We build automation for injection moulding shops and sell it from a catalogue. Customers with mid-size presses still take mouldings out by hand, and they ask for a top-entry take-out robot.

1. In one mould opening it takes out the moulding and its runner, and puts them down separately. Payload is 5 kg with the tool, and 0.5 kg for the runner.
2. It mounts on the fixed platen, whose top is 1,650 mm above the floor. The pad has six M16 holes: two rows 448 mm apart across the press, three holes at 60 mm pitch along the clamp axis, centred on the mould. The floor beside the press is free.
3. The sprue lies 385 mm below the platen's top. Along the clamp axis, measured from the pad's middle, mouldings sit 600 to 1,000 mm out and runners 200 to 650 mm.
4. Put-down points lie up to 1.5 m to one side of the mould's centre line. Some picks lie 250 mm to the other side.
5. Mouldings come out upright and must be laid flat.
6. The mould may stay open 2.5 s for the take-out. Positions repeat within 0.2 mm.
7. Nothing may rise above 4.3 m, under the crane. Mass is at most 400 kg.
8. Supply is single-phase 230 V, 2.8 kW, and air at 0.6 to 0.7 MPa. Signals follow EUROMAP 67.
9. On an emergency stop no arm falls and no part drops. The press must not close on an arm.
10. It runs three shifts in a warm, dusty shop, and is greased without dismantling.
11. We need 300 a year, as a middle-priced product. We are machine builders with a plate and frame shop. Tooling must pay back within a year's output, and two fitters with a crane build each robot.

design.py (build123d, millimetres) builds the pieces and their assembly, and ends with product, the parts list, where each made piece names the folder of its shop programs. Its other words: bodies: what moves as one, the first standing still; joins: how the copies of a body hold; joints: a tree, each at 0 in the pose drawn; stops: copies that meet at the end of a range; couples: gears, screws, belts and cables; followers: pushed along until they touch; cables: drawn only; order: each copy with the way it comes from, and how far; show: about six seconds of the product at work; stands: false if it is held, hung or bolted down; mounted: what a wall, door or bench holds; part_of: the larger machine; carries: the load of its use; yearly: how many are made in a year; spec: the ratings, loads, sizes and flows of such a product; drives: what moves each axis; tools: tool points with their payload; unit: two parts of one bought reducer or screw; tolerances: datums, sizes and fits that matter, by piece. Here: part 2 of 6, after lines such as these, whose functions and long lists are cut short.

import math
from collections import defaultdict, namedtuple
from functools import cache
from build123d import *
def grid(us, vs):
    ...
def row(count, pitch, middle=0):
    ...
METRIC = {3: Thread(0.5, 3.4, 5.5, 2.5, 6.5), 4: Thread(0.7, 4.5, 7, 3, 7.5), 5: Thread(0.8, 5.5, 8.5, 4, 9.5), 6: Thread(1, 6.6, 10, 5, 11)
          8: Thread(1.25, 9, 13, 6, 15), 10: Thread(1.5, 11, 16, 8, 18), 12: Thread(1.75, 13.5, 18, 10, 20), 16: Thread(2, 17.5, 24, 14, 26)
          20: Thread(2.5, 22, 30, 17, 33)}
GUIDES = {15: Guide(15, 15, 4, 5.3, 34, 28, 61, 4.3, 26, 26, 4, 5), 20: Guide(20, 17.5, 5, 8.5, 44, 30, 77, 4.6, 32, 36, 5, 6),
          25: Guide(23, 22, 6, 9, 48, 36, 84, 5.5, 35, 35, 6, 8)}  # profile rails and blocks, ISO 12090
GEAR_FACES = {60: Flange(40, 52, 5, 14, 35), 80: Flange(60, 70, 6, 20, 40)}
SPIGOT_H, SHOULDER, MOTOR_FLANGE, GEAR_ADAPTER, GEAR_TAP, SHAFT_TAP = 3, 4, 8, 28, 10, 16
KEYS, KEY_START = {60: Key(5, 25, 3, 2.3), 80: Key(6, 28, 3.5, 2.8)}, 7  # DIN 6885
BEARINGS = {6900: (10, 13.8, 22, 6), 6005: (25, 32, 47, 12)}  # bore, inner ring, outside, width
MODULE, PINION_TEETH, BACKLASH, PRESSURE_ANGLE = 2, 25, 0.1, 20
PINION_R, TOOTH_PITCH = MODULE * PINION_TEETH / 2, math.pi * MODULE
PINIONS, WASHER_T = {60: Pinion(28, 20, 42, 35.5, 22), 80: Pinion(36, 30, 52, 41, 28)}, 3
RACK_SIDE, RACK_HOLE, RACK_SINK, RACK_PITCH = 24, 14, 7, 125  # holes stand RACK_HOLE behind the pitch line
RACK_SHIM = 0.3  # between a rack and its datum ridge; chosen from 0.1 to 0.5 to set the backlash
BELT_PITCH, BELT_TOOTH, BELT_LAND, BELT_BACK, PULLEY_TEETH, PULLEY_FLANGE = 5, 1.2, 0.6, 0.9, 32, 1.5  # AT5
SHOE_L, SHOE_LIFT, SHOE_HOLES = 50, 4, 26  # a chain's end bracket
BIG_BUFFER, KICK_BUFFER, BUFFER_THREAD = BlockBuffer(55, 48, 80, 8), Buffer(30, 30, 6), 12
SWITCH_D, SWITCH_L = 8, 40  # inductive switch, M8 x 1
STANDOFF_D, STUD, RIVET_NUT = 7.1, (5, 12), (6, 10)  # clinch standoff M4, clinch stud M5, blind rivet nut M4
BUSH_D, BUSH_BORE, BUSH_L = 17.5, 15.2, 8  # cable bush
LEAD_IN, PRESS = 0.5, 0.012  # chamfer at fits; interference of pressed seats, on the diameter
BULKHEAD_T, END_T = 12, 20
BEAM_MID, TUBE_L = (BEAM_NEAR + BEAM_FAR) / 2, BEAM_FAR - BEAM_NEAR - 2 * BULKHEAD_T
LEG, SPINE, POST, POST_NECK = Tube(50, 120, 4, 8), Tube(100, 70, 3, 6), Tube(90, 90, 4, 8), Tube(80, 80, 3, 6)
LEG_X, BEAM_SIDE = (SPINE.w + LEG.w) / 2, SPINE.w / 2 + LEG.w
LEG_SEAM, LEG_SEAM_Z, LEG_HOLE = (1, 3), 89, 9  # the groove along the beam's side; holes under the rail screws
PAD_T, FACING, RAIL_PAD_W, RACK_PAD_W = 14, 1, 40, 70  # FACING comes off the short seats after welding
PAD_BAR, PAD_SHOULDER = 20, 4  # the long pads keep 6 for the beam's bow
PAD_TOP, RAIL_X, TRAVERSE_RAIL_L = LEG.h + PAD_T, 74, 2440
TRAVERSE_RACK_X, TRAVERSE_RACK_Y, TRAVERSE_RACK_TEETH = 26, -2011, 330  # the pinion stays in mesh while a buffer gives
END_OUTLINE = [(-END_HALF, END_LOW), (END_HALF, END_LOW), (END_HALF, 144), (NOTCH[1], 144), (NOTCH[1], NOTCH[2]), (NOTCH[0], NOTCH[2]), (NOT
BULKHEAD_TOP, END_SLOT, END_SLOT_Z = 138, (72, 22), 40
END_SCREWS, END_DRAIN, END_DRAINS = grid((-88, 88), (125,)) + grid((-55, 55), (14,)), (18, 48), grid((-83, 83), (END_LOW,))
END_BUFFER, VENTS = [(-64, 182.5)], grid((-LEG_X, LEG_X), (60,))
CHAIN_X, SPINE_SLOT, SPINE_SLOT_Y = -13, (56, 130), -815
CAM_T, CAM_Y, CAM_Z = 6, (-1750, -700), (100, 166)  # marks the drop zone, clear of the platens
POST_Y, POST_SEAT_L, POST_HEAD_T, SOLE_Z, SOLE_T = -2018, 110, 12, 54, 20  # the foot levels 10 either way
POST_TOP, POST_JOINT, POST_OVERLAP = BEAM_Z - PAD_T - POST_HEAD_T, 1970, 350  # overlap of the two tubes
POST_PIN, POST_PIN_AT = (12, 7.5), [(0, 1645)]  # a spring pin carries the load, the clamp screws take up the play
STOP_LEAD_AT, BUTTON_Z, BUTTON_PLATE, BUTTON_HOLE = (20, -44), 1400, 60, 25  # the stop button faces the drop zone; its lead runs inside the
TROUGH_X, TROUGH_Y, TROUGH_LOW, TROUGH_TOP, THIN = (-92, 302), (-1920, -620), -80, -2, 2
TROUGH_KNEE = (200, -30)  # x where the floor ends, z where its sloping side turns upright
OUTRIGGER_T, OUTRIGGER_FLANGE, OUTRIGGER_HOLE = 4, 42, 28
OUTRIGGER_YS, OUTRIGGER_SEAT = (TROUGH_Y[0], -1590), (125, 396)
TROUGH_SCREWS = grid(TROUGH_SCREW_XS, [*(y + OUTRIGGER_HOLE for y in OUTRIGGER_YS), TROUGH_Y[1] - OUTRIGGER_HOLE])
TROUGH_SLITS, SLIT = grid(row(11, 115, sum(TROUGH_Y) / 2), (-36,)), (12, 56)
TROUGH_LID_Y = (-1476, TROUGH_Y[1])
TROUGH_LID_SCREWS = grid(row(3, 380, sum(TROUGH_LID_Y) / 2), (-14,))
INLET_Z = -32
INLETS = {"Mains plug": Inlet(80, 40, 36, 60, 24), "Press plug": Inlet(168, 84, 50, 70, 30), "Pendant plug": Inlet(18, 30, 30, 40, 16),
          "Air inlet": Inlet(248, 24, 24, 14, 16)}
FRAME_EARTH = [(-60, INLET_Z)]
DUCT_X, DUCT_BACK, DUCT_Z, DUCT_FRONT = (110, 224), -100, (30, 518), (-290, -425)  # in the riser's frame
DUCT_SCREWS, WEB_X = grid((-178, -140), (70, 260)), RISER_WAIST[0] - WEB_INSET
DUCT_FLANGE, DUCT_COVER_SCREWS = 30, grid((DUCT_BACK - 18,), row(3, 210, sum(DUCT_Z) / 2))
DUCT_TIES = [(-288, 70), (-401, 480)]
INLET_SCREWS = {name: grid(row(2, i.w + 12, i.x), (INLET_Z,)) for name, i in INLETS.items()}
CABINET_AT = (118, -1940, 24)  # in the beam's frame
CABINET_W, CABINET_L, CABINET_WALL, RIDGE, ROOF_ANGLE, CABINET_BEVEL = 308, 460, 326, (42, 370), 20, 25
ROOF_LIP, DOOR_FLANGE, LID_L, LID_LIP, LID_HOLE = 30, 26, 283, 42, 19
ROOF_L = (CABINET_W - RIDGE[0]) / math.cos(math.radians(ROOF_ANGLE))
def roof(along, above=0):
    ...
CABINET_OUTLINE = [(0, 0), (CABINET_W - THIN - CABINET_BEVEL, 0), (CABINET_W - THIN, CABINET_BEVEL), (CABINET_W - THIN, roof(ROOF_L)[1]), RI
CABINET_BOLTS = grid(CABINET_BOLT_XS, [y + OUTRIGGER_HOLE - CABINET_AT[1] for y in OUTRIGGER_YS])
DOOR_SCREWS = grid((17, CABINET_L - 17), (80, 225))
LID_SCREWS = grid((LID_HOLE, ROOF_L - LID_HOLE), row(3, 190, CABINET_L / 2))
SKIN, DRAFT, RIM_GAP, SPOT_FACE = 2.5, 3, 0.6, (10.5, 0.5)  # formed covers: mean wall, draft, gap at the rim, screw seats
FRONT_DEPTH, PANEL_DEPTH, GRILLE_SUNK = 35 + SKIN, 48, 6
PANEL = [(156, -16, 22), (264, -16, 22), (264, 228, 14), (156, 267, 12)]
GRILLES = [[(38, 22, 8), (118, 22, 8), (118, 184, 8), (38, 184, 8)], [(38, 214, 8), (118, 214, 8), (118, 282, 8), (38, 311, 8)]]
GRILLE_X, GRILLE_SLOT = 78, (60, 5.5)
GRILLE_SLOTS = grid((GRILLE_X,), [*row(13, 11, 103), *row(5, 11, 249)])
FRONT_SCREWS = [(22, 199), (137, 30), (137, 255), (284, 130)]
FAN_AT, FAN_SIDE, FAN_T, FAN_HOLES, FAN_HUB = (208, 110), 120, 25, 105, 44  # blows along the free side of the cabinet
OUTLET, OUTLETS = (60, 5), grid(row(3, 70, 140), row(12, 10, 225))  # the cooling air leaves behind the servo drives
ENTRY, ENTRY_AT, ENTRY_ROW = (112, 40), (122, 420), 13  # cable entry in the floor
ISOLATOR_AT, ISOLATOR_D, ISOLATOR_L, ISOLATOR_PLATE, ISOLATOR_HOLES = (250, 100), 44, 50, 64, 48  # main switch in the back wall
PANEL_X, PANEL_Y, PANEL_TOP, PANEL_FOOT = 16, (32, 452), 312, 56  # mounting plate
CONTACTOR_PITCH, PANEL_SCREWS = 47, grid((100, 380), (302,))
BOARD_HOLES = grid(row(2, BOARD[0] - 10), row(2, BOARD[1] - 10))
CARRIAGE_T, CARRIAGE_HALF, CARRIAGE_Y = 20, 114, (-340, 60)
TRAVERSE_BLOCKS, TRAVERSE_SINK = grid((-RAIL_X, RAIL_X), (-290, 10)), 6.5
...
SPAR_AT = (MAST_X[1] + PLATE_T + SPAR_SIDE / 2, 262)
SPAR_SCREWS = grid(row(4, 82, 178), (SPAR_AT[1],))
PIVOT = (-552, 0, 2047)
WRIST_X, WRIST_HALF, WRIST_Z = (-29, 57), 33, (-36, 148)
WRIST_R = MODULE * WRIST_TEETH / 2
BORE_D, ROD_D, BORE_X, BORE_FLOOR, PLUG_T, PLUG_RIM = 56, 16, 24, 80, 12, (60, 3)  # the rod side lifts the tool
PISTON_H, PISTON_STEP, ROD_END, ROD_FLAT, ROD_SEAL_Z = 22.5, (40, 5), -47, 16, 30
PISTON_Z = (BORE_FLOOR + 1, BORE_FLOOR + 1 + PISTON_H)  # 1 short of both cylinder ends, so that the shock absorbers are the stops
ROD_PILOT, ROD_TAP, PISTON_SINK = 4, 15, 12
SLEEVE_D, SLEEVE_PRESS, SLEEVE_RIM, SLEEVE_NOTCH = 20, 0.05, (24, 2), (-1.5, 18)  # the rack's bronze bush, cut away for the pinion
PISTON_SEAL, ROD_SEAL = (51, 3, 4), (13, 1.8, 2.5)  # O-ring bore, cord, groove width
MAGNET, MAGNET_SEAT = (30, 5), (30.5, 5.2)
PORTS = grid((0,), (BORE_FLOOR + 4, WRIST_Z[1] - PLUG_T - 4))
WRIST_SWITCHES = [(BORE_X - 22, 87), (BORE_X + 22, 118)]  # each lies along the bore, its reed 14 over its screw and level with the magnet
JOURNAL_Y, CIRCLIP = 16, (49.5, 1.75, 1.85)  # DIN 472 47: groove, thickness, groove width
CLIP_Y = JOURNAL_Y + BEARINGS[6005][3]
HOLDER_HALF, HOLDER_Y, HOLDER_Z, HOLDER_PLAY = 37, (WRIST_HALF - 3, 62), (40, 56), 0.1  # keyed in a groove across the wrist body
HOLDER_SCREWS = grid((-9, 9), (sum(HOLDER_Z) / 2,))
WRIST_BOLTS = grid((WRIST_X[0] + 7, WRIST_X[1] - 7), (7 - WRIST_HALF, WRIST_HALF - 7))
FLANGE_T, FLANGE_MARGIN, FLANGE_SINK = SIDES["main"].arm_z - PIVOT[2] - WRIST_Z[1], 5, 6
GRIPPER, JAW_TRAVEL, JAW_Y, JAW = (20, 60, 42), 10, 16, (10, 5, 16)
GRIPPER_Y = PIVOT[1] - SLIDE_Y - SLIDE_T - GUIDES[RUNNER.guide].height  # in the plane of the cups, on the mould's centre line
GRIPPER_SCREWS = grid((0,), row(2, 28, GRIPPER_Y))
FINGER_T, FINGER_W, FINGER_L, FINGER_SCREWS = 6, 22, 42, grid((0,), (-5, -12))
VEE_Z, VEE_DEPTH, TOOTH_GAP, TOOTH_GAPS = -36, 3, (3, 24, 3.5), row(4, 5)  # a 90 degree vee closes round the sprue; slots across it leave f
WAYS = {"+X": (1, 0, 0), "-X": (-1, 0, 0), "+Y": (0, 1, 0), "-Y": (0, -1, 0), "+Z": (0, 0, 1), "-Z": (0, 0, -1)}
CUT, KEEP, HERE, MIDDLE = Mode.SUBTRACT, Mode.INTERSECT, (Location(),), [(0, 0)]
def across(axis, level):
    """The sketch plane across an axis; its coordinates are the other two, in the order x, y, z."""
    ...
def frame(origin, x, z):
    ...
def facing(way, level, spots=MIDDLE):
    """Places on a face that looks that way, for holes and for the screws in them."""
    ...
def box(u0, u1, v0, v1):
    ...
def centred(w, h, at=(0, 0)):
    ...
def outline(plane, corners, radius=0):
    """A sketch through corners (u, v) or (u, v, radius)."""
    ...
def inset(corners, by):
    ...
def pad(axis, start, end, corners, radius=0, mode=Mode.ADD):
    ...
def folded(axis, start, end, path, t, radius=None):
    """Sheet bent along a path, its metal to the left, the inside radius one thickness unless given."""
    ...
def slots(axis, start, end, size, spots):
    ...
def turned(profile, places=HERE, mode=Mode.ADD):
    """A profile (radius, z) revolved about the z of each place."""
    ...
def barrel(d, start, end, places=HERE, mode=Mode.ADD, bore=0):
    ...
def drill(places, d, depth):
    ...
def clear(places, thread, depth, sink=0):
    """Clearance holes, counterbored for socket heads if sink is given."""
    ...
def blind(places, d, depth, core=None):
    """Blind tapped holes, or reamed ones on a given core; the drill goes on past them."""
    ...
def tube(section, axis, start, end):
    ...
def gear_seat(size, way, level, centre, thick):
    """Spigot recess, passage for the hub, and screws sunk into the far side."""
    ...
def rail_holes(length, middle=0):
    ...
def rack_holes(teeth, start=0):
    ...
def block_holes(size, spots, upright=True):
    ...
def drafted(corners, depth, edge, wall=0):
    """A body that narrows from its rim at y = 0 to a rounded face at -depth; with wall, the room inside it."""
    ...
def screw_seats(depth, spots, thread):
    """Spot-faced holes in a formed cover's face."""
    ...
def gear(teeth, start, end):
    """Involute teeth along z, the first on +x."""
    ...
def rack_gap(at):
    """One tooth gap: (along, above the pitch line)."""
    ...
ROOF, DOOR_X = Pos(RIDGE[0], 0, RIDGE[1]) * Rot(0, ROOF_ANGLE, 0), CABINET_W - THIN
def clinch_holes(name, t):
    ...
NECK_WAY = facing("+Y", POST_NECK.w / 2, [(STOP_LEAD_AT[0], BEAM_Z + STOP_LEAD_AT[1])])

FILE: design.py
def make_post_neck():
    with BuildPart() as p:
        tube(POST_NECK, "Z", POST_JOINT - POST_OVERLAP, POST_TOP)
        drill(NECK_WAY, BUSH_D, POST_NECK.wall)
        drill(facing("+Y", POST.w / 2, POST_PIN_AT), POST_PIN[0], POST.w)
    return p.part


def make_post_sole():
    with BuildPart() as p:
        pad("Z", 0, SOLE_T, centred(POST.w, POST.h), POST.r)
        drill(facing("+Z", SOLE_T), 20, SOLE_T)
    return p.part


# ---------------------------------------------------------------- Traverse beam
def make_beam_leg():
    with BuildPart() as p:
        tube(LEG, "Y", -TUBE_L / 2, TUBE_L / 2)
        pad("Y", -TUBE_L / 2, TUBE_L / 2, centred(*LEG_SEAM, ((LEG_SEAM[0] - LEG.w) / 2, LEG_SEAM_Z - LEG.h / 2)), mode=CUT)
        drill(facing("+Z", LEG.h / 2, grid((0,), rail_holes(TRAVERSE_RAIL_L))), LEG_HOLE, LEG.wall)
    return p.part


def make_beam_spine():
    with BuildPart() as p:
        tube(SPINE, "Y", -TUBE_L / 2, TUBE_L / 2)
        pad("Z", -SPINE.h, SPINE.h, centred(*SPINE_SLOT, (CHAIN_X, SPINE_SLOT_Y - BEAM_MID)), 10, CUT)
        drill(facing("+Z", SPINE.h / 2, grid((CHAIN_X,), row(2, SHOE_HOLES, TRAVERSE_SHOE_Y - BEAM_MID))), RIVET_NUT[0], SPINE.wall)
    return p.part


def make_rail_pad():
    with BuildPart() as p:
        pad("Z", 0, PAD_T, centred(RAIL_PAD_W, TUBE_L))
        drill(facing("+Z", PAD_T, grid((0,), rail_holes(TRAVERSE_RAIL_L))), 6, PAD_T)
    return p.part


PAD_RIDGE = (TRAVERSE_RACK_X - MODULE + RACK_SIDE + RACK_SHIM - RAIL_X, -GUIDES[25].rail_w / 2)  # datum for rack and master rail


def make_rack_pad():
    rack_spots = grid((TRAVERSE_RACK_X + RACK_HOLE - RAIL_X,), rack_holes(TRAVERSE_RACK_TEETH, TRAVERSE_RACK_Y - BEAM_MID))
    with BuildPart() as p:
        pad("Z", 0, PAD_T, box(RAIL_PAD_W / 2 - RACK_PAD_W, RAIL_PAD_W / 2, -TUBE_L / 2, TUBE_L / 2))
        pad("Z", PAD_T, PAD_T + PAD_SHOULDER, box(*PAD_RIDGE, -TUBE_L / 2, TUBE_L / 2))
        drill(facing("+Z", PAD_T, grid((0,), rail_holes(TRAVERSE_RAIL_L)) + rack_spots), 6, PAD_T)
    return p.part


def make_bulkhead():
    with BuildPart() as p:
        pad("Y", 0, BULKHEAD_T, [(x, min(z, BULKHEAD_TOP)) for x, z in END_OUTLINE], 4)
        slots("Y", 0, BULKHEAD_T, END_SLOT, [(0, END_SLOT_Z)])
        slots("Y", 0, BULKHEAD_T, END_DRAIN, END_DRAINS)
        drill(facing("-Y", 0, VENTS), 14, BULKHEAD_T)
        drill(facing("-Y", 0, END_SCREWS), 8, BULKHEAD_T)
    return p.part


def make_end_plate():
    with BuildPart() as p:
        pad("Y", 0, END_T, END_OUTLINE, 4)
        slots("Y", 0, END_T, END_SLOT, [(0, END_SLOT_Z)])
        slots("Y", 0, END_T, END_DRAIN, END_DRAINS)
        clear(facing("-Y", 0, END_SCREWS + END_BUFFER), 8, END_T)
    return p.part


def make_zone_cam():
    with BuildPart() as p:
        pad("X", 0, CAM_T, box(*CAM_Y, *CAM_Z), 5)
    return p.part


# ---------------------------------------------------------------- Trough
RIB_X, RIB_LOW, RIB_BEND = (TROUGH_X[0] + 2 * THIN, TROUGH_X[1] - 2 * THIN), TROUGH_LOW + THIN, 2 * OUTRIGGER_T + 2
RIB_FOOT = [(RIB_X[0], 0), (RIB_X[0], RIB_LOW), (TROUGH_KNEE[0] - 10, RIB_LOW), (TROUGH_KNEE[0] - 10, RIB_LOW + RIB_BEND)]  # of the plates across the trough
RIB_KNEE = (TROUGH_KNEE[0] + 16, RIB_LOW + RIB_BEND)


def outrigger(name, *edge):
    top, (inner, outer) = CABINET_AT[2], OUTRIGGER_SEAT
    folded("X", RIB_X[0], outer, [(OUTRIGGER_FLANGE, top), (0, top), (0, RIB_LOW), (OUTRIGGER_FLANGE, RIB_LOW)], OUTRIGGER_T)
    pad("Y", 0, OUTRIGGER_FLANGE, [*RIB_FOOT, *edge, (outer, top - RIB_BEND), (outer, top), (inner, top), (inner, 0, 6)], mode=KEEP)
    drill(facing("-Y", 0, [STOP_LEAD_AT]), BUSH_D, OUTRIGGER_T)
    clinch_holes(name, OUTRIGGER_T)


def make_front_outrigger():
    with BuildPart() as p:
        outrigger("Front outrigger", (RIB_X[1], RIB_LOW + RIB_BEND))
    return p.part


def make_rear_outrigger():
    with BuildPart() as p:
        outrigger("Rear outrigger", RIB_KNEE, (RIB_X[1], TROUGH_KNEE[1] + 8))
    return p.part


def make_inlet_plate():
    with BuildPart() as p:
        folded("X", *RIB_X, [(-OUTRIGGER_FLANGE, RIB_LOW), (0, RIB_LOW), (0, 0)], OUTRIGGER_T)
        pad("Y", -OUTRIGGER_FLANGE, 0, [*RIB_FOOT, RIB_KNEE, (RIB_X[1], TROUGH_KNEE[1] + 2), (RIB_X[1], 0)], mode=KEEP)
        clinch_holes("Inlet plate", OUTRIGGER_T)
        drill(facing("+Y", 0, FRAME_EARTH), 4, OUTRIGGER_T)
        for name, inlet in INLETS.items():
            drill(facing("+Y", 0, [(inlet.x, INLET_Z)]), inlet.hole + 1, OUTRIGGER_T)
            drill(facing("+Y", 0, INLET_SCREWS[name]), 4, OUTRIGGER_T)
    return p.part


def make_trough():
    left, right = TROUGH_X
    with BuildPart() as p:
        folded("Y", TROUGH_Y[0] + OUTRIGGER_T + 1, TROUGH_Y[1], [(left, TROUGH_TOP), (left, TROUGH_LOW), (TROUGH_KNEE[0], TROUGH_LOW),
                                                                 (right, TROUGH_KNEE[1]), (right, TROUGH_TOP)], THIN)
        slots("X", left, left + THIN, SLIT, TROUGH_SLITS)
        pad("X", right - THIN, right, box(OUTRIGGER_YS[1] - 1, OUTRIGGER_YS[1] + OUTRIGGER_T + 1, TROUGH_KNEE[1] + 6, TROUGH_TOP), mode=CUT)
        clear(facing("-Z", TROUGH_LOW, TROUGH_SCREWS), 5, THIN)
        clinch_holes("Trough", THIN)
    return p.part


def make_trough_lid():
    right, top = TROUGH_X[1] + THIN, TROUGH_TOP + 2 * THIN
    with BuildPart() as p:
        folded("Y", *TROUGH_LID_Y, [(right, top - 28), (right, top), (BEAM_SIDE + 2, top)], THIN)
        clear(facing("+X", right, TROUGH_LID_SCREWS), 4, THIN)
    return p.part


def duct_side(back):
    low, top = DUCT_Z
    return [(DUCT_FRONT[0], low), (back, low), (back, top), (DUCT_FRONT[1], top, 12)]


def make_drop_duct():
    left, right = DUCT_X[0], DUCT_X[1] - THIN
    with BuildPart() as p:
        folded("Z", *DUCT_Z, [(right, DUCT_BACK - DUCT_FLANGE), (right, DUCT_BACK), (left, DUCT_BACK), (left, DUCT_FRONT[1])], THIN)
        pad("X", left, right, duct_side(DUCT_BACK), mode=KEEP)
        clear(facing("-X", left, DUCT_SCREWS + DUCT_TIES), 5, THIN)
        clinch_holes("Drop duct", THIN)
    return p.part


def make_duct_cover():
    with BuildPart() as p:
        pad("X", DUCT_X[1] - THIN, DUCT_X[1], duct_side(DUCT_BACK - 2 * THIN), 3)
        clear(facing("+X", DUCT_X[1], DUCT_COVER_SCREWS + DUCT_TIES), 5, THIN)
    return p.part


# ---------------------------------------------------------------- Cabinet
def make_cabinet_body():
    with BuildPart() as p:
        folded("Y", 0, CABINET_L, [roof(ROOF_LIP), *CABINET_OUTLINE[4:], *CABINET_OUTLINE[:3], (DOOR_X, 2 * CABINET_BEVEL)], THIN)
        pad("Z", 0, THIN, centred(*ENTRY, ENTRY_AT), 6, CUT)
        clear(facing("+Z", THIN, CABINET_BOLTS), 6, THIN)
        clinch_holes("Cabinet body", THIN)
    return p.part


def cabinet_wall(path, screws):
    """An end wall, welded into the body, with a flange for the door."""
    start = min(path[1][1], CABINET_L - THIN)
    pad("Y", start, start + THIN, inset([(*c, 2 * THIN) for c in CABINET_OUTLINE], THIN))
    pad("Y", start, start + THIN, box(DOOR_X - 3 * THIN, DOOR_X, 0, RIDGE[1]), mode=CUT)
    folded("Z", screws[0][1] - 20, screws[1][1] + 20, path, THIN)


def make_cabinet_front_wall():
    with BuildPart() as p:
        cabinet_wall([(DOOR_X - DOOR_FLANGE, 0), (DOOR_X, 0), (DOOR_X, DOOR_FLANGE)], DOOR_SCREWS[:2])
        drill(facing("-Y", 0, [FAN_AT]), FAN_SIDE - 4, THIN)
        clinch_holes("Cabinet front wall", THIN)
    return p.part


def make_cabinet_back_wall():
    with BuildPart() as p:
        cabinet_wall([(DOOR_X, CABINET_L - DOOR_FLANGE), (DOOR_X, CABINET_L), (DOOR_X - DOOR_FLANGE, CABINET_L)], DOOR_SCREWS[2:])
        slots("Y", CABINET_L - THIN, CABINET_L, OUTLET, OUTLETS)
        drill(facing("+Y", CABINET_L, [ISOLATOR_AT]), ISOLATOR_D + 1, THIN)
        clinch_holes("Cabinet back wall", THIN)
    return p.part


def make_cabinet_door():
    with BuildPart() as p:
        folded("Y", 0, CABINET_L, [(CABINET_W, CABINET_BEVEL + 4), roof(ROOF_L), roof(ROOF_L - ROOF_LIP)], THIN)
        clear(facing("+X", CABINET_W, DOOR_SCREWS), 4, THIN)
        clinch_holes("Cabinet door", THIN)
    return p.part


def crown_sheet(length, path, lip, leans):
    """A sloping lid whose path ends at its front edge; the lip below has ends that lean by so many degrees, and round corners."""
    front, top = path[-1]
    root = top - 3 * THIN
    left, right = ((root + lip) * math.tan(math.radians(lean)) for lean in leans)
    folded("X", 0, length, [*path, (front, root)], THIN)
    pad("Y", front, front + THIN, [(0, root), (left, -lip, 5), (length + right, -lip, 5), (length, root)])


def make_cabinet_lid():
    with BuildPart() as p:
        crown_sheet(LID_L, [(CABINET_L, THIN), (-FRONT_DEPTH - 1 - THIN, THIN)], LID_LIP, (-ROOF_ANGLE, ROOF_ANGLE))
        clear(facing("+Z", THIN, LID_SCREWS), 4, THIN)
        clinch_holes("Cabinet lid", THIN)
    return p.part


def make_mounting_plate():
    with BuildPart() as p:
        folded("Y", *PANEL_Y, [(PANEL_X - THIN, PANEL_TOP), (PANEL_X - THIN, THIN), (PANEL_FOOT, THIN)], THIN)
        clear(facing("+Z", 2 * THIN, CABINET_BOLTS[:2]), 6, THIN)
        clear(facing("+X", PANEL_X, PANEL_SCREWS), 4, THIN)
        clinch_holes("Mounting plate", THIN)
    return p.part


def cabinet_front_form(wall=0):
    """The cabinet's face with its raised panel and sunk grilles; with wall, the room inside."""
    face = drafted([(*c, 14) for c in CABINET_OUTLINE], FRONT_DEPTH, 9, wall)
    panel = drafted(PANEL, PANEL_DEPTH, 7, wall)
    with BuildPart() as p:
        add(face)
        add(panel)
        floor = p.faces().filter_by(Plane.XZ).sort_by(Axis.Y)[1]
        fillet([e for e in floor.edges() if panel.is_inside(e @ 0.5, 0.01)], 3 + wall)
        for grille in GRILLES:
            floor = outline(across("Y", GRILLE_SUNK + wall - FRONT_DEPTH), inset(grille, 3 - wall * math.tan(math.radians(30))))
            extrude(floor, GRILLE_SUNK + 1, dir=WAYS["-Y"], taper=-30, mode=CUT)
            fillet(p.edges(Select.LAST).group_by(Axis.Y)[0], SKIN + 1 - wall)
    return p.part


def make_cabinet_front():
    outside, room = cabinet_front_form(), cabinet_front_form(SKIN)
    with BuildPart() as p:
        add(outside)
        add(room, mode=CUT)
        slots("Y", -FRONT_DEPTH, 0, GRILLE_SLOT, GRILLE_SLOTS)
        screw_seats(FRONT_DEPTH, FRONT_SCREWS, 4)
    return p.part


# ---------------------------------------------------------------- Carriage and kick beam
def make_carriage_plate():
    with BuildPart() as p:
        pad("Z", -CARRIAGE_T, 0, box(-CARRIAGE_HALF, CARRIAGE_HALF, *CARRIAGE_Y), 8)
        pad("Z", -CARRIAGE_T - PAD_SHOULDER, -CARRIAGE_T, box(*CARRIAGE_RIDGE, *CARRIAGE_Y))
        pad("Z", -CARRIAGE_T, 0, box(*CARRIAGE_WINDOW), 15, CUT)
        gear_seat(80, "+Z", 0, TRAVERSE_MOTOR, CARRIAGE_T)
        clear(facing("+Z", 0, block_holes(25, TRAVERSE_BLOCKS)), 6, CARRIAGE_T, TRAVERSE_SINK)
        drill(facing("+Z", 0, grid(BRACKET_XS, [KICK_Y + y for y in BRACKET_TOES])), 10, CARRIAGE_T)
        blind(facing("+Z", 0, grid(BRACKET_XS, (KICK_Y + BRACKET_DOWEL,))), 6, 10, core=5.8)
        drill(facing("+Z", 0, grid(BRACKET_XS, (KICK_Y + BRACKET_TIE,))), 12, CARRIAGE_T)
        drill(facing("+Z", 0, ZONE_SWITCHES), SWITCH_D, CARRIAGE_T)
        drill(facing("+Z", 0, TOW_SCREWS), 5, CARRIAGE_T)
    return p.part


def make_tow_bracket():
    with BuildPart() as p:
        folded("X", CHAIN_X - TOW_W / 2, CHAIN_X + TOW_W / 2,
               [(TOW_FOOT, 0), (CARRIAGE_Y[1] - 2, 0), (CARRIAGE_Y[1] - 2, TOW_TOP - TOW_T), (TOW_SHOE_Y + SHOE_L / 2, TOW_TOP - TOW_T)], TOW_T)
        clear(facing("+Z", TOW_T, TOW_SCREWS), 5, TOW_T)
        drill(facing("+Z", TOW_TOP, grid((CHAIN_X,), row(2, SHOE_HOLES, TOW_SHOE_Y))), 4, TOW_T)
    return p.part


def make_kick_bracket():
    with BuildPart() as p:
        pad("X", -BRACKET_W / 2, BRACKET_W / 2, BRACKET)
        pad("X", -BRACKET_W / 2, BRACKET_W / 2, BRACKET_VOID, BRACKET_R, CUT)
        drill(facing("+X", BRACKET_W / 2, [(-6, 6 - KICK_HALF)]), 2 * BRACKET_R, BRACKET_W)  # frees the kick beam's corner
        clear(facing("-Z", BRACKET_LOW, grid((0,), BRACKET_TOES)), 10, -KICK_HALF - BRACKET_LOW)
        blind(facing("-Z", BRACKET_LOW, [(0, BRACKET_DOWEL)]), 6, 11, core=5.8)
        blind(facing("-Y", 0, grid((0,), BRACKET_ZS[:1])), 10, BRACKET_WALL + 3)
        drill(facing("-Y", 0, grid((0,), BRACKET_ZS[1:])), 10, BRACKET_WALL)
        clear(facing("+Z", BRACKET_FLOOR, [(0, BRACKET_TIE)]), 12, BRACKET_FLOOR - BRACKET_LOW)
        barrel(METRIC[12].sink, 0, KICK_HALF, [frame((0, BRACKET_TIE, 0), "+Y", "+Z")], CUT)  # way in for the tie bolt and its key
    return p.part


def kick_section(start, end, stock=0):
    """The kick beam as extruded: three cells, a thick back with a ridge for the rack and the upper rail, and screw bosses in the outer cells."""
    pad("X", start, end, [(-KICK_D, -KICK_HALF, 2), (stock, -KICK_HALF, stock / 2), (stock, KICK_HALF, stock / 2), (-KICK_D, KICK_HALF, 2)])
    pad("X", start, end, box(0, KICK_SHOULDER, KICK_RIDGE[0] - stock, KICK_RIDGE[1] + stock))
    pad("X", start, end, box(KICK_WALL - KICK_D, -KICK_BACK, -KICK_WEB[0], KICK_WEB[0]), 2, CUT)
    for low, high in ((KICK_WEB[1], KICK_HALF - KICK_WALL), (KICK_WALL - KICK_HALF, -KICK_WEB[1])):
        pad("X", start, end, box(KICK_BOSS - KICK_D, -KICK_BACK, low, high), 2, CUT)


def make_kick_beam():
    bolts = grid(BRACKET_XS, BRACKET_ZS)
    with BuildPart() as p:
        kick_section(*KICK_X)
        pad("Y", 0, KICK_SHOULDER, box(KICK_RAIL_X + KICK_RAIL_L / 2, KICK_X[1], *KICK_RIDGE), mode=CUT)
        for window in WINDOWS:
            pad("Y", -KICK_D, KICK_SHOULDER, window, 8, CUT)
        pad("Y", -KICK_BACK, 0, centred(*FEED_IN, (CHAIN_X, FEED_Z)), 6, CUT)
        for size, at in ((FEED_OUT, FEED_OUT_AT), (MOTOR_FEED, MOTOR_FEED_AT)):
            pad("Y", -KICK_D, KICK_WALL - KICK_D, centred(*size, at), FEED_R, CUT)
        drill(facing("+Y", 0, grid(rail_holes(KICK_RAIL_L, KICK_RAIL_X), (-KICK_RAIL_Z, KICK_RAIL_Z))), 5, KICK_BACK)
        drill(facing("+Y", 0, grid(rack_holes(KICK_RACK_TEETH, KICK_RACK_X), (KICK_RACK_Z + RACK_HOLE,))), 6, KICK_BACK)
        clear(facing("+Y", 0, bolts), 10, KICK_BACK)
        drill(facing("-Y", -KICK_D, bolts), METRIC[10].sink, KICK_WALL)
        drill(facing("-Y", -KICK_D, SHELF_SCREWS), 5, KICK_BOSS)
        drill(facing("-Y", -KICK_D, HOOD_BACK_SCREWS), 4, KICK_WALL)
        clear(facing("-Y", -KICK_D, HOOD_POSTS), 5, KICK_BOSS)  # room for the spacers' studs
        drill(facing("+Z", KICK_HALF, [GLAND_AT]), GLAND_D, KICK_HALF - KICK_WEB[0])
        drill(facing("+Z", KICK_HALF, GLAND_SCREWS), 4, KICK_WALL)
        blind(facing("-X", KICK_X[0], CAP_SCREWS) + facing("+X", KICK_X[1], CAP_SCREWS), 5, 12)
    return p.part


def make_kick_cap():
    reach, half = CAP_EAR
    with BuildPart() as p:
        pad("X", 0, CAP_T, [(-KICK_D, -KICK_HALF), (0, -KICK_HALF), (reach, -half), (reach, half), (0, KICK_HALF), (-KICK_D, KICK_HALF)], 3)
        clear(facing("-X", 0, CAP_SCREWS), 5, CAP_T)
    return p.part


def make_chain_shelf():
    front = -KICK_D - SHELF_D
    with BuildPart() as p:
        folded("X", *SHELF_X, [(front, SHELF_TOP), (front, SHELF_LOW), (-KICK_D, SHELF_LOW), (-KICK_D, SHELF_TOP)], THIN)
        clear(facing("+Y", -KICK_D, SHELF_SCREWS) + facing("-Y", front, SHELF_SCREWS), 5, THIN)  # the driver passes the front lip
        clinch_holes("Chain shelf", THIN)
    return p.part


def crown_frame(crown):
    return Pos(crown.at[0], 0, crown.at[1]) * Rot(0, crown.angle, 0)


def make_hood_back():
    with BuildPart() as p:
        pad("Y", 0, BACK_T, [(x, max(z, 1 - KICK_HALF), r if z > 0 else 3) for x, z, r in HOOD])
        pad("Y", 0, BACK_T, centred(*MOTOR_FEED, MOTOR_FEED_AT), FEED_R, CUT)
        clear(facing("-Y", 0, HOOD_BACK_SCREWS), 4, BACK_T)
        drill(facing("-Y", 0, HOOD_POSTS), 5, BACK_T)
        drill([crown_frame(HOOD_CROWN) * at for at in facing("-Y", 0, HOOD_CROWN_SCREWS)], 4, BACK_T)
    return p.part


def make_hood():
    outside, room = drafted(HOOD, HOOD_DEPTH, HOOD_EDGE), drafted(HOOD, HOOD_DEPTH, HOOD_EDGE, SKIN)
    with BuildPart() as p:
        add(outside)
        add(room, mode=CUT)
        split(bisect_by=Plane.XY.offset(HOOD_LOW))
        slots("Y", -HOOD_DEPTH, SKIN - HOOD_DEPTH, VENT, HOOD_VENTS)
        with BuildSketch(Plane(HOOD_SLOPE)):
            with Locations(*SLOPE_VENTS):
                SlotOverall(*SLOPE_VENT)
        extrude(amount=-SLOPE_VENT_DEPTH, mode=CUT)
        screw_seats(HOOD_DEPTH, HOOD_POSTS, 5)
    return p.part


def make_hood_crown():
    front, back = -HOOD_DEPTH - 1 - THIN, BACK_T + THIN
    with BuildPart() as p:
        crown_sheet(HOOD_CROWN.length, [(back, -CROWN_FLANGE), (back, 0), (front, 0)], HOOD_CROWN.lip, (-HOOD_CROWN.angle, HOOD_CROWN.angle))
        pad("Y", 0, back, box(HOOD_CROWN_SCREWS[1][0] + 12, HOOD_CROWN.length, -CROWN_FLANGE, 0), mode=CUT)
        clear(facing("+Y", back, HOOD_CROWN_SCREWS), 4, THIN)
    return p.part

def pinion(size):
    """Keyed on the gearbox's shaft, and drawn against its shoulder by the end screw."""
    s, key, r = PINIONS[size], KEYS[size], GEAR_FACES[size].shaft / 2
    gear(PINION_TEETH, s.start, s.end)
    barrel(s.hub, SHOULDER, s.start)
    turned([(0, SHOULDER), (r + LEAD_IN, SHOULDER), (r, SHOULDER + LEAD_IN), (r, s.floor), (s.washer / 2 + 1, s.floor), (s.washer / 2 + 1, s.end), (0, s.end)], mode=CUT)
    pad("Z", SHOULDER, s.floor, box(0, r + key.hub_depth, -key.w / 2, key.w / 2), mode=CUT)


def make_traverse_pinion():
    with BuildPart() as p:
        pinion(80)
    return p.part


def make_kick_pinion():
    with BuildPart() as p:
        pinion(60)
    return p.part


def make_large_end_washer():
    with BuildPart() as p:
        barrel(PINIONS[80].washer, 0, WASHER_T, bore=METRIC[6].clear)
    return p.part


def make_small_end_washer():
    with BuildPart() as p:
        barrel(PINIONS[60].washer, 0, WASHER_T, bore=METRIC[5].clear)
    return p.part


# ---------------------------------------------------------------- Slides
def idler_spots(s):
    return grid((IDLER_X,), row(2, 2 * IDLER_RISE, s.pulley[1]))


def pillar_spots(s):
    return grid((s.pillars[0],), row(2, 2 * s.pillars[1], s.pulley[1]))


def kick_block_spots(s):
    return grid(s.kick_blocks, (-KICK_RAIL_Z, KICK_RAIL_Z))


def stop_ends(s):
    """The stop bar's ends: its buffers meet the arm's belt anchors at the ends of the stroke."""
    reach, base = ANCHOR_H / 2 + s.stop.buffer, s.arm_z - KICK_Z
    return base + s.anchors[0] + reach + s.lift[1], base + s.anchors[1] - reach + s.lift[0]


def stop_spots(s, pitch):
    return grid((sum(STOP_X) / 2,), row(2, pitch, sum(stop_ends(s)) / 2))


def stop_faces(s, out=0):
    (low, high), middle = stop_ends(s), [(sum(STOP_X) / 2, SLIDE_T + STOP_H / 2)]
    return facing("-Z", low - out, middle) + facing("+Z", high + out, middle)


def buffer_seats(n):
    return [at for way, x, z in KICK_BUFFERS[n] for at in facing(way, x - WAYS[way][0] * KICK_BUFFER.length, [(SLIDE_T / 2, z)])]


def slide_blank(n):
    """A slide's plate before it is faced."""
    front, back = -SLIDE_SHOULDER, SLIDE_T + SLIDE_SHOULDER
    size, at = (SLIDE_WINDOW, SLIDE_WINDOW_AT) if n == "main" else (SIGHT_SLOT, SIGHT_SLOT_AT)
    pad("Y", front, back, SIDES[n].outline, 6)
    slots("Y", front, back, size, [at])
    for _, x, z in KICK_BUFFERS[n]:
        pad("Y", front, back, centred(2 * KICK_BUFFER.length, BUFFER_NOTCH, (x, z)), 1.5, CUT)


def slide_plate(n):
    s, far = SIDES[n], 400
    slide_blank(n)
    for low, high in ((-far, KICK_DATUM[0]), (KICK_DATUM[1], far)):
        pad("Y", -SLIDE_SHOULDER, 0, box(-far, far, low, high), mode=CUT)
    for left, right in ((-far, s.ridge[0]), (s.ridge[1], far)):
        pad("Y", SLIDE_T, SLIDE_T + SLIDE_SHOULDER, box(left, right, -far, far), mode=CUT)
    gear_seat(60, "+Y", SLIDE_T, s.motor, SLIDE_T)
    clear(facing("+Y", SLIDE_T, block_holes(20, kick_block_spots(s), upright=False)), 5, SLIDE_T, BLOCK_SINKS[20])
    clear(facing("-Y", 0, block_holes(s.guide, grid((0,), s.arm_blocks))), GUIDES[s.guide].tap, SLIDE_T, BLOCK_SINKS[s.guide])
    drill(facing("+Y", SLIDE_T, idler_spots(s) + pillar_spots(s) + stop_spots(s, s.stop.screws)), 6, SLIDE_T)
    drill(facing("+Y", SLIDE_T, stop_spots(s, s.stop.dowels)), STOP_DOWEL[0], SLIDE_T)
    drill(facing("+Y", SLIDE_T, [s.switch]), SWITCH_D, SLIDE_T)
    blind(buffer_seats(n), KICK_BUFFER.thread, BUFFER_THREAD + 2)


def make_main_slide_plate():
    with BuildPart() as p:
        slide_plate("main")
        drill(facing("+Y", SLIDE_T, BRIDGE_SCREWS + MAST_SCREWS), 5, SLIDE_T)
        clear(facing("-Y", 0, [SPAR_AT]), 8, SLIDE_T, SPAR_SINK)
    return p.part


def make_runner_slide_plate():
    with BuildPart() as p:
        slide_plate("runner")
        clear(facing("+Y", SLIDE_T, SADDLE_SCREWS), 5, SLIDE_T, SADDLE_SINK)
    return p.part


def gear_plate(s):
    (_, z), left, right, margin = s.pulley, s.pillars[0] - 9, max(IDLER_X + 12, s.pulley[0] + s.gear / 2 + 3), 11
    pad("Y", 0, GEAR_PLATE_T, [(left, z - s.pillars[1] - margin), (right, z - IDLER_RISE - margin), (right, z + IDLER_RISE + margin), (left, z + s.pillars[1] + margin)], 8)
    gear_seat(s.gear, "+Y", GEAR_PLATE_T, s.pulley, GEAR_PLATE_T)
    clear(facing("+Y", GEAR_PLATE_T, idler_spots(s) + pillar_spots(s)), 6, GEAR_PLATE_T)


def make_main_gear_plate():
    with BuildPart() as p:
        gear_plate(MAIN)
    return p.part


def make_runner_gear_plate():
    with BuildPart() as p:
        gear_plate(RUNNER)
        drill(facing("+Y", GEAR_PLATE_T, [HOSE_POST]), 4, GEAR_PLATE_T)
    return p.part


def stop_bar(s):
    pad("Y", SLIDE_T, SLIDE_T + STOP_H, box(*STOP_X, *stop_ends(s)))
    clear(facing("-Y", SLIDE_T, stop_spots(s, s.stop.screws)), 6, STOP_H)
    blind(facing("-Y", SLIDE_T, stop_spots(s, s.stop.dowels)), STOP_DOWEL[0], STOP_DOWEL[1] / 2 + 1, core=7.8)
    blind(stop_faces(s), 6, 13)


def make_main_stop_bar():
    with BuildPart() as p:
        stop_bar(MAIN)
    return p.part


def make_runner_stop_bar():
    with BuildPart() as p:
        stop_bar(RUNNER)
    return p.part


PILLAR_L = GEAR_PLATE_Y - SLIDE_T
AXLE_L = PILLAR_L - AXLE_WASHER
AXLE_SHOULDER = AXLE_L - IDLER_W - 0.3  # end play, so that the bolt can't preload the two bearings


def make_pillar():
    r = PILLAR_D / 2
    with BuildPart() as p:
        turned([(0, 0), (r - LEAD_IN, 0), (r, LEAD_IN), (r, PILLAR_L - LEAD_IN), (r - LEAD_IN, PILLAR_L), (0, PILLAR_L)])
        clear(facing("+Z", PILLAR_L), 6, PILLAR_L)
    return p.part


def make_idler_axle():
    r, collar = (BEARINGS[6900][0] - PRESS) / 2, AXLE_COLLAR / 2
    with BuildPart() as p:
        turned([(0, 0), (collar, 0), (collar, AXLE_SHOULDER), (r, AXLE_SHOULDER), (r, AXLE_L - LEAD_IN), (r - LEAD_IN, AXLE_L), (0, AXLE_L)])
        drill(facing("+Z", AXLE_L), AXLE_BORE, AXLE_L)
    return p.part


def make_idler():
    _, _, outside, width = BEARINGS[6900]
    r = (outside - PRESS) / 2
    with BuildPart() as p:
        barrel(2 * IDLER_R, 0, IDLER_W, bore=IDLER_BORE)
        turned([(0, 0), (r + LEAD_IN, 0), (r, -LEAD_IN), (r, -width), (0, -width)], facing("+Z", IDLER_W) + facing("-Z", 0), CUT)
    return p.part


def make_bridge():
    top = BRIDGE_Z + PLATE_T
    with BuildPart() as p:
        folded("X", *BRIDGE_X, [(BRIDGE_Y, BRIDGE_Z + BRIDGE_FLANGE), (BRIDGE_Y, BRIDGE_Z), (0, BRIDGE_Z), (0, BRIDGE_Z + BRIDGE_FLANGE)], PLATE_T)
        pad("Z", BRIDGE_Z, top, BRIDGE_TONGUE)
        clear(facing("+Y", 0, BRIDGE_SCREWS), 5, PLATE_T)
        clinch_holes("Bridge", PLATE_T)
        drill(facing("+Z", top, grid(row(2, SHOE_HOLES, BRIDGE_SHOE_X), (KICK_Y + KICK_BEND[1] - SLIDE_Y,))), 4, PLATE_T)
    return p.part


def make_valve_plate():
    crown_holes = [crown_frame(COVER_CROWN) * at for at in facing("-Y", 0, COVER_CROWN_SCREWS)]
    with BuildPart() as p:
        pad("Y", 0, BACK_T, COVER)
        pad("Y", 0, BACK_T, centred(*BRIDGE_WINDOW, BRIDGE_WINDOW_AT), 8, CUT)
        slots("Y", 0, BACK_T, TUBE_SLOT, [TUBE_SLOT_AT])
        clear(facing("-Y", 0, VALVE_PLATE_SCREWS), 5, BACK_T)
        drill(facing("-Y", 0, SWITCH_WAY), BUSH_D, BACK_T)
        drill(facing("-Y", 0, COVER_POSTS), 5, BACK_T)
        drill(facing("-Y", 0, MANIFOLD_SCREWS + EJECTOR_SCREWS) + crown_holes, 4, BACK_T)
        drill(facing("-Y", 0, [(SLIDE_BOARD[0] + u, SLIDE_BOARD[1] + v) for u, v in BOARD_HOLES]), 3, BACK_T)
    return p.part


def make_slide_cover():
    outside, room = drafted(COVER, COVER_DEPTH, COVER_EDGE), drafted(COVER, COVER_DEPTH, COVER_EDGE, SKIN)
    with BuildPart() as p:
        add(outside)
        add(room, mode=CUT)
        slots("Y", -COVER_DEPTH, SKIN - COVER_DEPTH, VENT, COVER_VENTS)
        screw_seats(COVER_DEPTH, COVER_POSTS, 5)
    return p.part


def make_slide_crown():
    front, back = -COVER_DEPTH - 1 - THIN, BACK_T + THIN
    (left, _), (right, _) = COVER_CROWN_SCREWS
    with BuildPart() as p:
        crown_sheet(COVER_CROWN.length, [(back, -CROWN_FLANGE), (back, 0), (front, 0)], COVER_CROWN.lip, [COVER_CROWN.angle] * 2)
        pad("Y", 0, back, box(left + 12, right - 12, -CROWN_FLANGE, 0), mode=CUT)
        clear(facing("+Y", back, COVER_CROWN_SCREWS), 4, THIN)
    return p.part


def make_chain_mast():
    (left, right), (low, top) = MAST_X, MAST_Z
    foot_top, front, back = SPAR_AT[1] - SPAR_SIDE / 2 - 4.5, SLIDE_T + 10, MAST_Y + PLATE_T
    with BuildPart() as p:
        folded("Z", low, top, [(left, MAST_Y - 30), (left, MAST_Y), (right, MAST_Y), (right, SLIDE_T), (MAST_FLANGE, SLIDE_T)], PLATE_T)
        pad("X", left - PLATE_T, MAST_FLANGE, [(SLIDE_T, low), (SLIDE_T + 45, low), (MAST_Y - 36, MAST_KNEE), (back, MAST_KNEE), (back, top),
                                               (MAST_Y - 36, top), (front, top - MAST_FALL), (front, foot_top), (SLIDE_T, foot_top)], mode=KEEP)
        folded("Z", MAST_LIP[1], top - MAST_FALL, [(right, front), (right, SLIDE_T + PLATE_T), (MAST_LIP[0], SLIDE_T + PLATE_T)], PLATE_T)
        pad("X", right, right + PLATE_T, box(*MAST_WINDOW), 25, CUT)
        clear(facing("-Y", SLIDE_T, MAST_SCREWS) + facing("-X", right, SPAR_SCREWS), 5, PLATE_T)
        clinch_holes("Chain mast", PLATE_T)
    return p.part


def make_mast_spar():
    with BuildPart() as p:
        pad("Y", SLIDE_T, SLIDE_T + SPAR_L, centred(SPAR_SIDE, SPAR_SIDE, SPAR_AT))
        blind(facing("-Y", SLIDE_T, [SPAR_AT]), 8, 26)
        drill(facing("-X", MAST_X[1] + PLATE_T, SPAR_SCREWS), 5, SPAR_SIDE)
    return p.part


def make_saddle():
    with BuildPart() as p:
        folded("X", *SADDLE_X, [(0, SADDLE_Z - 34), (0, SADDLE_Z), (SADDLE_Y, SADDLE_Z), (SADDLE_Y, SADDLE_LOW)], PLATE_T)
        pad("Z", SADDLE_Z - PLATE_T, SADDLE_Z, box(SADDLE_FINGER[0], SADDLE_X[0] + 10, *SADDLE_FINGER[1:]), 5)
        clinch_holes("Saddle", PLATE_T)
        drill(facing("-Y", SADDLE_Y, RUNNER_VALVE_SCREWS) + facing("+Z", SADDLE_Z, JUNCTION_SCREWS), 4, PLATE_T)
        drill(facing("+Z", SADDLE_Z, GAP_SWITCH), SWITCH_D, PLATE_T)
    return p.part


# ---------------------------------------------------------------- Arms
def arm_end_spots(s):
    return grid(row(2, ARM_W - ARM_BOSS), (ARM_FRONT / 2, s.arm_d - ARM_BOSS / 2))


def arm_rail(s):
    """Length and middle of the rail, which stands on the lower belt anchor."""
    length = s.anchors[1] - s.anchors[0] - ANCHOR_H - ANCHOR_TRAVEL
    return length, s.anchors[0] + (ANCHOR_H + length) / 2


def arm_section(s, length, stock=0):
    side, neck, back, boss = ARM_W / 2 - ARM_WALL, ARM_W / 2 - ARM_BOSS, s.arm_d - ARM_WALL, s.arm_d - ARM_BOSS
    pad("Z", 0, length, [(-ARM_W / 2, -stock, stock / 2), (ARM_W / 2, -stock, stock / 2), (ARM_W / 2, s.arm_d, 3), (-ARM_W / 2, s.arm_d, 3)])
    pad("Z", 0, length, [(-side, ARM_FRONT), (side, ARM_FRONT), (side, boss), (neck, boss), (neck, back), (-neck, back), (-neck, boss), (-side, boss)], 0.8, CUT)


def anchor_spots(s):
    """The lower anchor's screws stand at the ends of their slots, so that its buffer can't shift it."""
    return [(x, z + at) for at in (s.anchors[0] + ANCHOR_TRAVEL / 2, s.anchors[1]) for x, z in ANCHOR_SCREWS]


def arm(s):
    arm_section(s, s.arm_l)
    drill(facing("-Y", 0, grid((0,), rail_holes(*arm_rail(s)))), GUIDES[s.guide].screw, ARM_FRONT)
    drill(facing("-Y", 0, anchor_spots(s)), 6, ARM_FRONT)
    drill(facing("+Y", s.arm_d, [(0, HOSE_OUT_Z)]), BUSH_D, ARM_WALL + 1)
    blind(facing("-Z", 0, arm_end_spots(s)) + facing("+Z", s.arm_l, arm_end_spots(s)), 5, ARM_END_TAP)


def make_main_arm():
    with BuildPart() as p:
        arm(MAIN)
        drill(facing("+Y", MAIN.arm_d, [(0, HOSE_IN_Z)]), BUSH_D, ARM_WALL + 1)
        drill(facing("+Y", MAIN.arm_d, [(x, LUG_Z + z) for x, z in LUG_SCREWS]), 4, ARM_BOSS)
    return p.part


def make_runner_arm():
    with BuildPart() as p:
        arm(RUNNER)
    return p.part


def arm_cap(s):
    """Closes the arm's top, and bears the screw that tensions the belt and the one that backs its anchor."""
    left = ANCHOR_END[0][0] - 10
    pad("Z", 0, ARM_CAP_T, [(left, ANCHOR_Y[0]), (ARM_W / 2, ANCHOR_Y[0]), (ARM_W / 2, s.arm_d), (-ARM_W / 2, s.arm_d), (left, 0)], 3)
    clear(facing("+Z", ARM_CAP_T, arm_end_spots(s) + ANCHOR_END), 5, ARM_CAP_T)
    drill(facing("+Z", ARM_CAP_T, ANCHOR_JACK), 8, ARM_CAP_T)


def make_main_arm_cap():
    with BuildPart() as p:
        arm_cap(MAIN)
    return p.part


def make_runner_arm_cap():
    with BuildPart() as p:
        arm_cap(RUNNER)
        drill(facing("+Z", ARM_CAP_T, [(0, HOSE_Y)]), BUSH_D, ARM_CAP_T)
    return p.part


def anchor_section():
    face, (front, back), side = BELT_X + BELT_LAND, ANCHOR_Y, -ARM_W / 2 - 0.5
    pad("Z", -ANCHOR_H / 2, ANCHOR_H / 2, [(face, front), (ARM_W / 2, front), (ARM_W / 2, 0), (side, 0), (side, back), (face, back)], 0.5)


def make_belt_anchor():
    face, (front, back) = BELT_X + BELT_LAND, ANCHOR_Y
    with BuildPart() as p:
        anchor_section()
        slots("X", face, face + GROOVE_DEPTH, GROOVE, grid((GROOVE_Y,), GROOVES))
        with BuildSketch(across("X", face)):
            with Locations(*grid((GROOVE_Y,), GROOVES)):
                SlotOverall(*(size + 2 * GROOVE_FLARE for size in GROOVE))
        extrude(amount=GROOVE_DEPTH, taper=GROOVE_FLANK, mode=CUT)
        slots("Y", front, 0, (METRIC[6].clear, METRIC[6].clear + ANCHOR_TRAVEL), ANCHOR_SCREWS)
        slots("Y", front, front + ANCHOR_SINK, (METRIC[6].sink, METRIC[6].sink + ANCHOR_TRAVEL), ANCHOR_SCREWS)
        blind(facing("-X", face, CLAMP_SCREWS), 4, 11)
        blind(facing("+Z", ANCHOR_H / 2, ANCHOR_END) + facing("-Z", -ANCHOR_H / 2, FLAG_SCREWS), 5, ANCHOR_TAP)
    return p.part


def make_home_flag():
    with BuildPart() as p:
        folded("X", *FLAG_X, [(-4, 0), (ANCHOR_Y[0], 0), (ANCHOR_Y[0], -FLAG_L)], THIN)
        clear(facing("+Z", 0, FLAG_SCREWS), 5, THIN)
    return p.part


def make_belt_clamp():
    with BuildPart() as p:
        pad("X", -CLAMP_T, 0, box(ANCHOR_Y[0] - 2, ANCHOR_Y[1] + 2, -ANCHOR_H / 2, ANCHOR_H / 2), 3)
        clear(facing("+X", 0, CLAMP_SCREWS), 4, CLAMP_T)
    return p.part


def make_chain_lug():
    with BuildPart() as p:
        pad("Y", 0, LUG_T, [(LIFT_CHAIN_X - 22, -SHOE_L / 2), (-22, -46), (12, -46), (12, 46), (-22, 46), (LIFT_CHAIN_X - 22, SHOE_L / 2)], 5)
        clear(facing("+Y", LUG_T, LUG_SCREWS), 4, LUG_T)
        drill(facing("+Y", LUG_T, grid((LIFT_CHAIN_X,), row(2, SHOE_HOLES))), 4, LUG_T)
    return p.part


def make_gripper_plate():
    with BuildPart() as p:
        pad("Z", -ARM_CAP_T, 0, box(-ARM_W / 2, ARM_W / 2, -1, GRIPPER_Y + GRIPPER[1] / 2), 3)
        clear(facing("+Z", 0, arm_end_spots(RUNNER)), 5, ARM_CAP_T)
        clear(facing("+Z", 0, GRIPPER_SCREWS), 4, ARM_CAP_T)
    return p.part


def finger_blank():
    side = [(JAW[0] / 2, -1), (JAW[0] / 2, -JAW[2] - 2), (FINGER_W / 2, -JAW[2] - 10), (FINGER_W / 2, -FINGER_L)]
    pad("Y", -FINGER_T, 0, [(-x, z) for x, z in side] + side[::-1], 1)


def make_finger():
    with BuildPart() as p:
        finger_blank()
        pad("X", -FINGER_W, FINGER_W, [(-FINGER_T, VEE_Z - VEE_DEPTH), (VEE_DEPTH - FINGER_T, VEE_Z), (-FINGER_T, VEE_Z + VEE_DEPTH)], mode=CUT)
        slots("Y", -FINGER_T, TOOTH_GAP[2] - FINGER_T, TOOTH_GAP[:2], grid(TOOTH_GAPS, (-FINGER_L,)))
        drill(facing("+Y", 0, FINGER_SCREWS), 3, FINGER_T)
    return p.part


# ---------------------------------------------------------------- Wrist and tool
ARM_ON_FLANGE = [(MAIN.x - PIVOT[0] + x, y - MAIN.arm_d / 2) for x, y in arm_end_spots(MAIN)]


def make_wrist_flange():
    with BuildPart() as p:
        pad("Z", 0, FLANGE_T, box(WRIST_X[0] - FLANGE_MARGIN, WRIST_X[1] + FLANGE_MARGIN, -WRIST_HALF - FLANGE_MARGIN, WRIST_HALF + FLANGE_MARGIN), 5)
        clear(facing("-Z", 0, ARM_ON_FLANGE), 5, FLANGE_T, FLANGE_SINK)
        clear(facing("-Z", 0, WRIST_BOLTS), 6, FLANGE_T)
    return p.part


def make_wrist_body():
    (left, right), (low, top), seat = WRIST_X, WRIST_Z, BEARINGS[6005][2] / 2
    r, rim, floor = BORE_D / 2, PLUG_RIM[0] / 2 + 0.1, BORE_FLOOR - top
    ledge, under = SLEEVE_RIM[0] / 2 + 1, floor - SLEEVE_RIM[1]
    sides = facing("+Y", WRIST_HALF) + facing("-Y", -WRIST_HALF)
    with BuildPart() as p:
        pad("Y", -WRIST_HALF, WRIST_HALF, [(left, low, 28), (right, low, 14), (right, top), (left, top)])
        turned([(0, 0), (seat + LEAD_IN, 0), (seat, -LEAD_IN), (seat, -WRIST_HALF), (0, -WRIST_HALF)], sides, CUT)
        barrel(CIRCLIP[0], CLIP_Y - WRIST_HALF, CLIP_Y + CIRCLIP[2] - WRIST_HALF, sides, CUT)
        turned([(0, 0), (rim, 0), (rim, -PLUG_RIM[1]), (r + 1, -PLUG_RIM[1]), (r, -PLUG_RIM[1] - 1), (r, floor), (ledge, floor), (ledge, under),
                (SLEEVE_D / 2 + LEAD_IN, under), (SLEEVE_D / 2, under - LEAD_IN), (SLEEVE_D / 2, low - top), (0, low - top)], facing("+Z", top, [(BORE_X, 0)]), CUT)
        blind(facing("+Z", top, WRIST_BOLTS), 6, 12)
        drill(facing("+X", right, PORTS), 5, right - BORE_X - r + 1)
        drill(facing("-X", left), 6, -left - seat + 1)  # grease reaches the pinion here
        blind(facing("+Y", WRIST_HALF, WRIST_SWITCHES), 3, 7)
        pad("X", left, right, box(*HOLDER_Y, HOLDER_Z[0] - HOLDER_PLAY, HOLDER_Z[1]), mode=CUT)
        blind(facing("+Y", HOLDER_Y[0], HOLDER_SCREWS), 6, 10)
    return p.part


def groove(seal, z, r):
    """The corners of an O-ring's groove in a rising profile."""
    return [(r, z - seal[2] / 2), (seal[0] / 2, z - seal[2] / 2), (seal[0] / 2, z + seal[2] / 2), (r, z + seal[2] / 2)]


ROD_R, PISTON_R, PLUG_R = ROD_D / 2 - 0.04, BORE_D / 2 - 0.12, BORE_D / 2 - 0.05  # running and slip clearances; the rod's allows for its bush closing when pressed in
PISTON_SEAL_Z, PLUG_SEAL_Z = sum(PISTON_Z) / 2, -8
ROD_GAPS, ROD_TOP = [k * TOOTH_PITCH for k in range(-7, 3)], PISTON_Z[0] + ROD_PILOT


def make_wrist_piston():
    step, (bottom, top), pilot = PISTON_STEP[0] / 2, PISTON_Z, ROD_D / 2
    low, high = bottom + PISTON_STEP[1], top - PISTON_STEP[1]
    with BuildPart() as p:
        turned([(0, ROD_TOP), (pilot, ROD_TOP), (pilot, bottom + LEAD_IN), (pilot + LEAD_IN, bottom), (step, bottom), (step, low), (PISTON_R - LEAD_IN, low),
                (PISTON_R, low + LEAD_IN), *groove(PISTON_SEAL, PISTON_SEAL_Z, PISTON_R), (PISTON_R, high), (step, high), (step, top), (0, top)])
        clear(facing("+Z", top), 6, PISTON_H, PISTON_SINK)
        drill(facing("+Z", top), *MAGNET_SEAT)  # the glued magnet seals the screw's hole
    return p.part


def make_wrist_rack():
    pitch_line = WRIST_R - BORE_X
    with BuildPart() as p:
        turned([(0, ROD_END), (ROD_R - LEAD_IN, ROD_END), (ROD_R, ROD_END + LEAD_IN), *groove(ROD_SEAL, ROD_SEAL_Z, ROD_R), (ROD_R, ROD_TOP - LEAD_IN),
                (ROD_R - LEAD_IN, ROD_TOP), (0, ROD_TOP)])
        blind(facing("+Z", ROD_TOP), 6, ROD_TAP)
        pad("Y", -ROD_D, ROD_D, box(-ROD_D, pitch_line - MODULE, ROD_END, ROD_FLAT), mode=CUT)
        for z in ROD_GAPS:
            pad("Y", -ROD_D, ROD_D, [(pitch_line - h, along) for along, h in rack_gap(z)], mode=CUT)
    return p.part
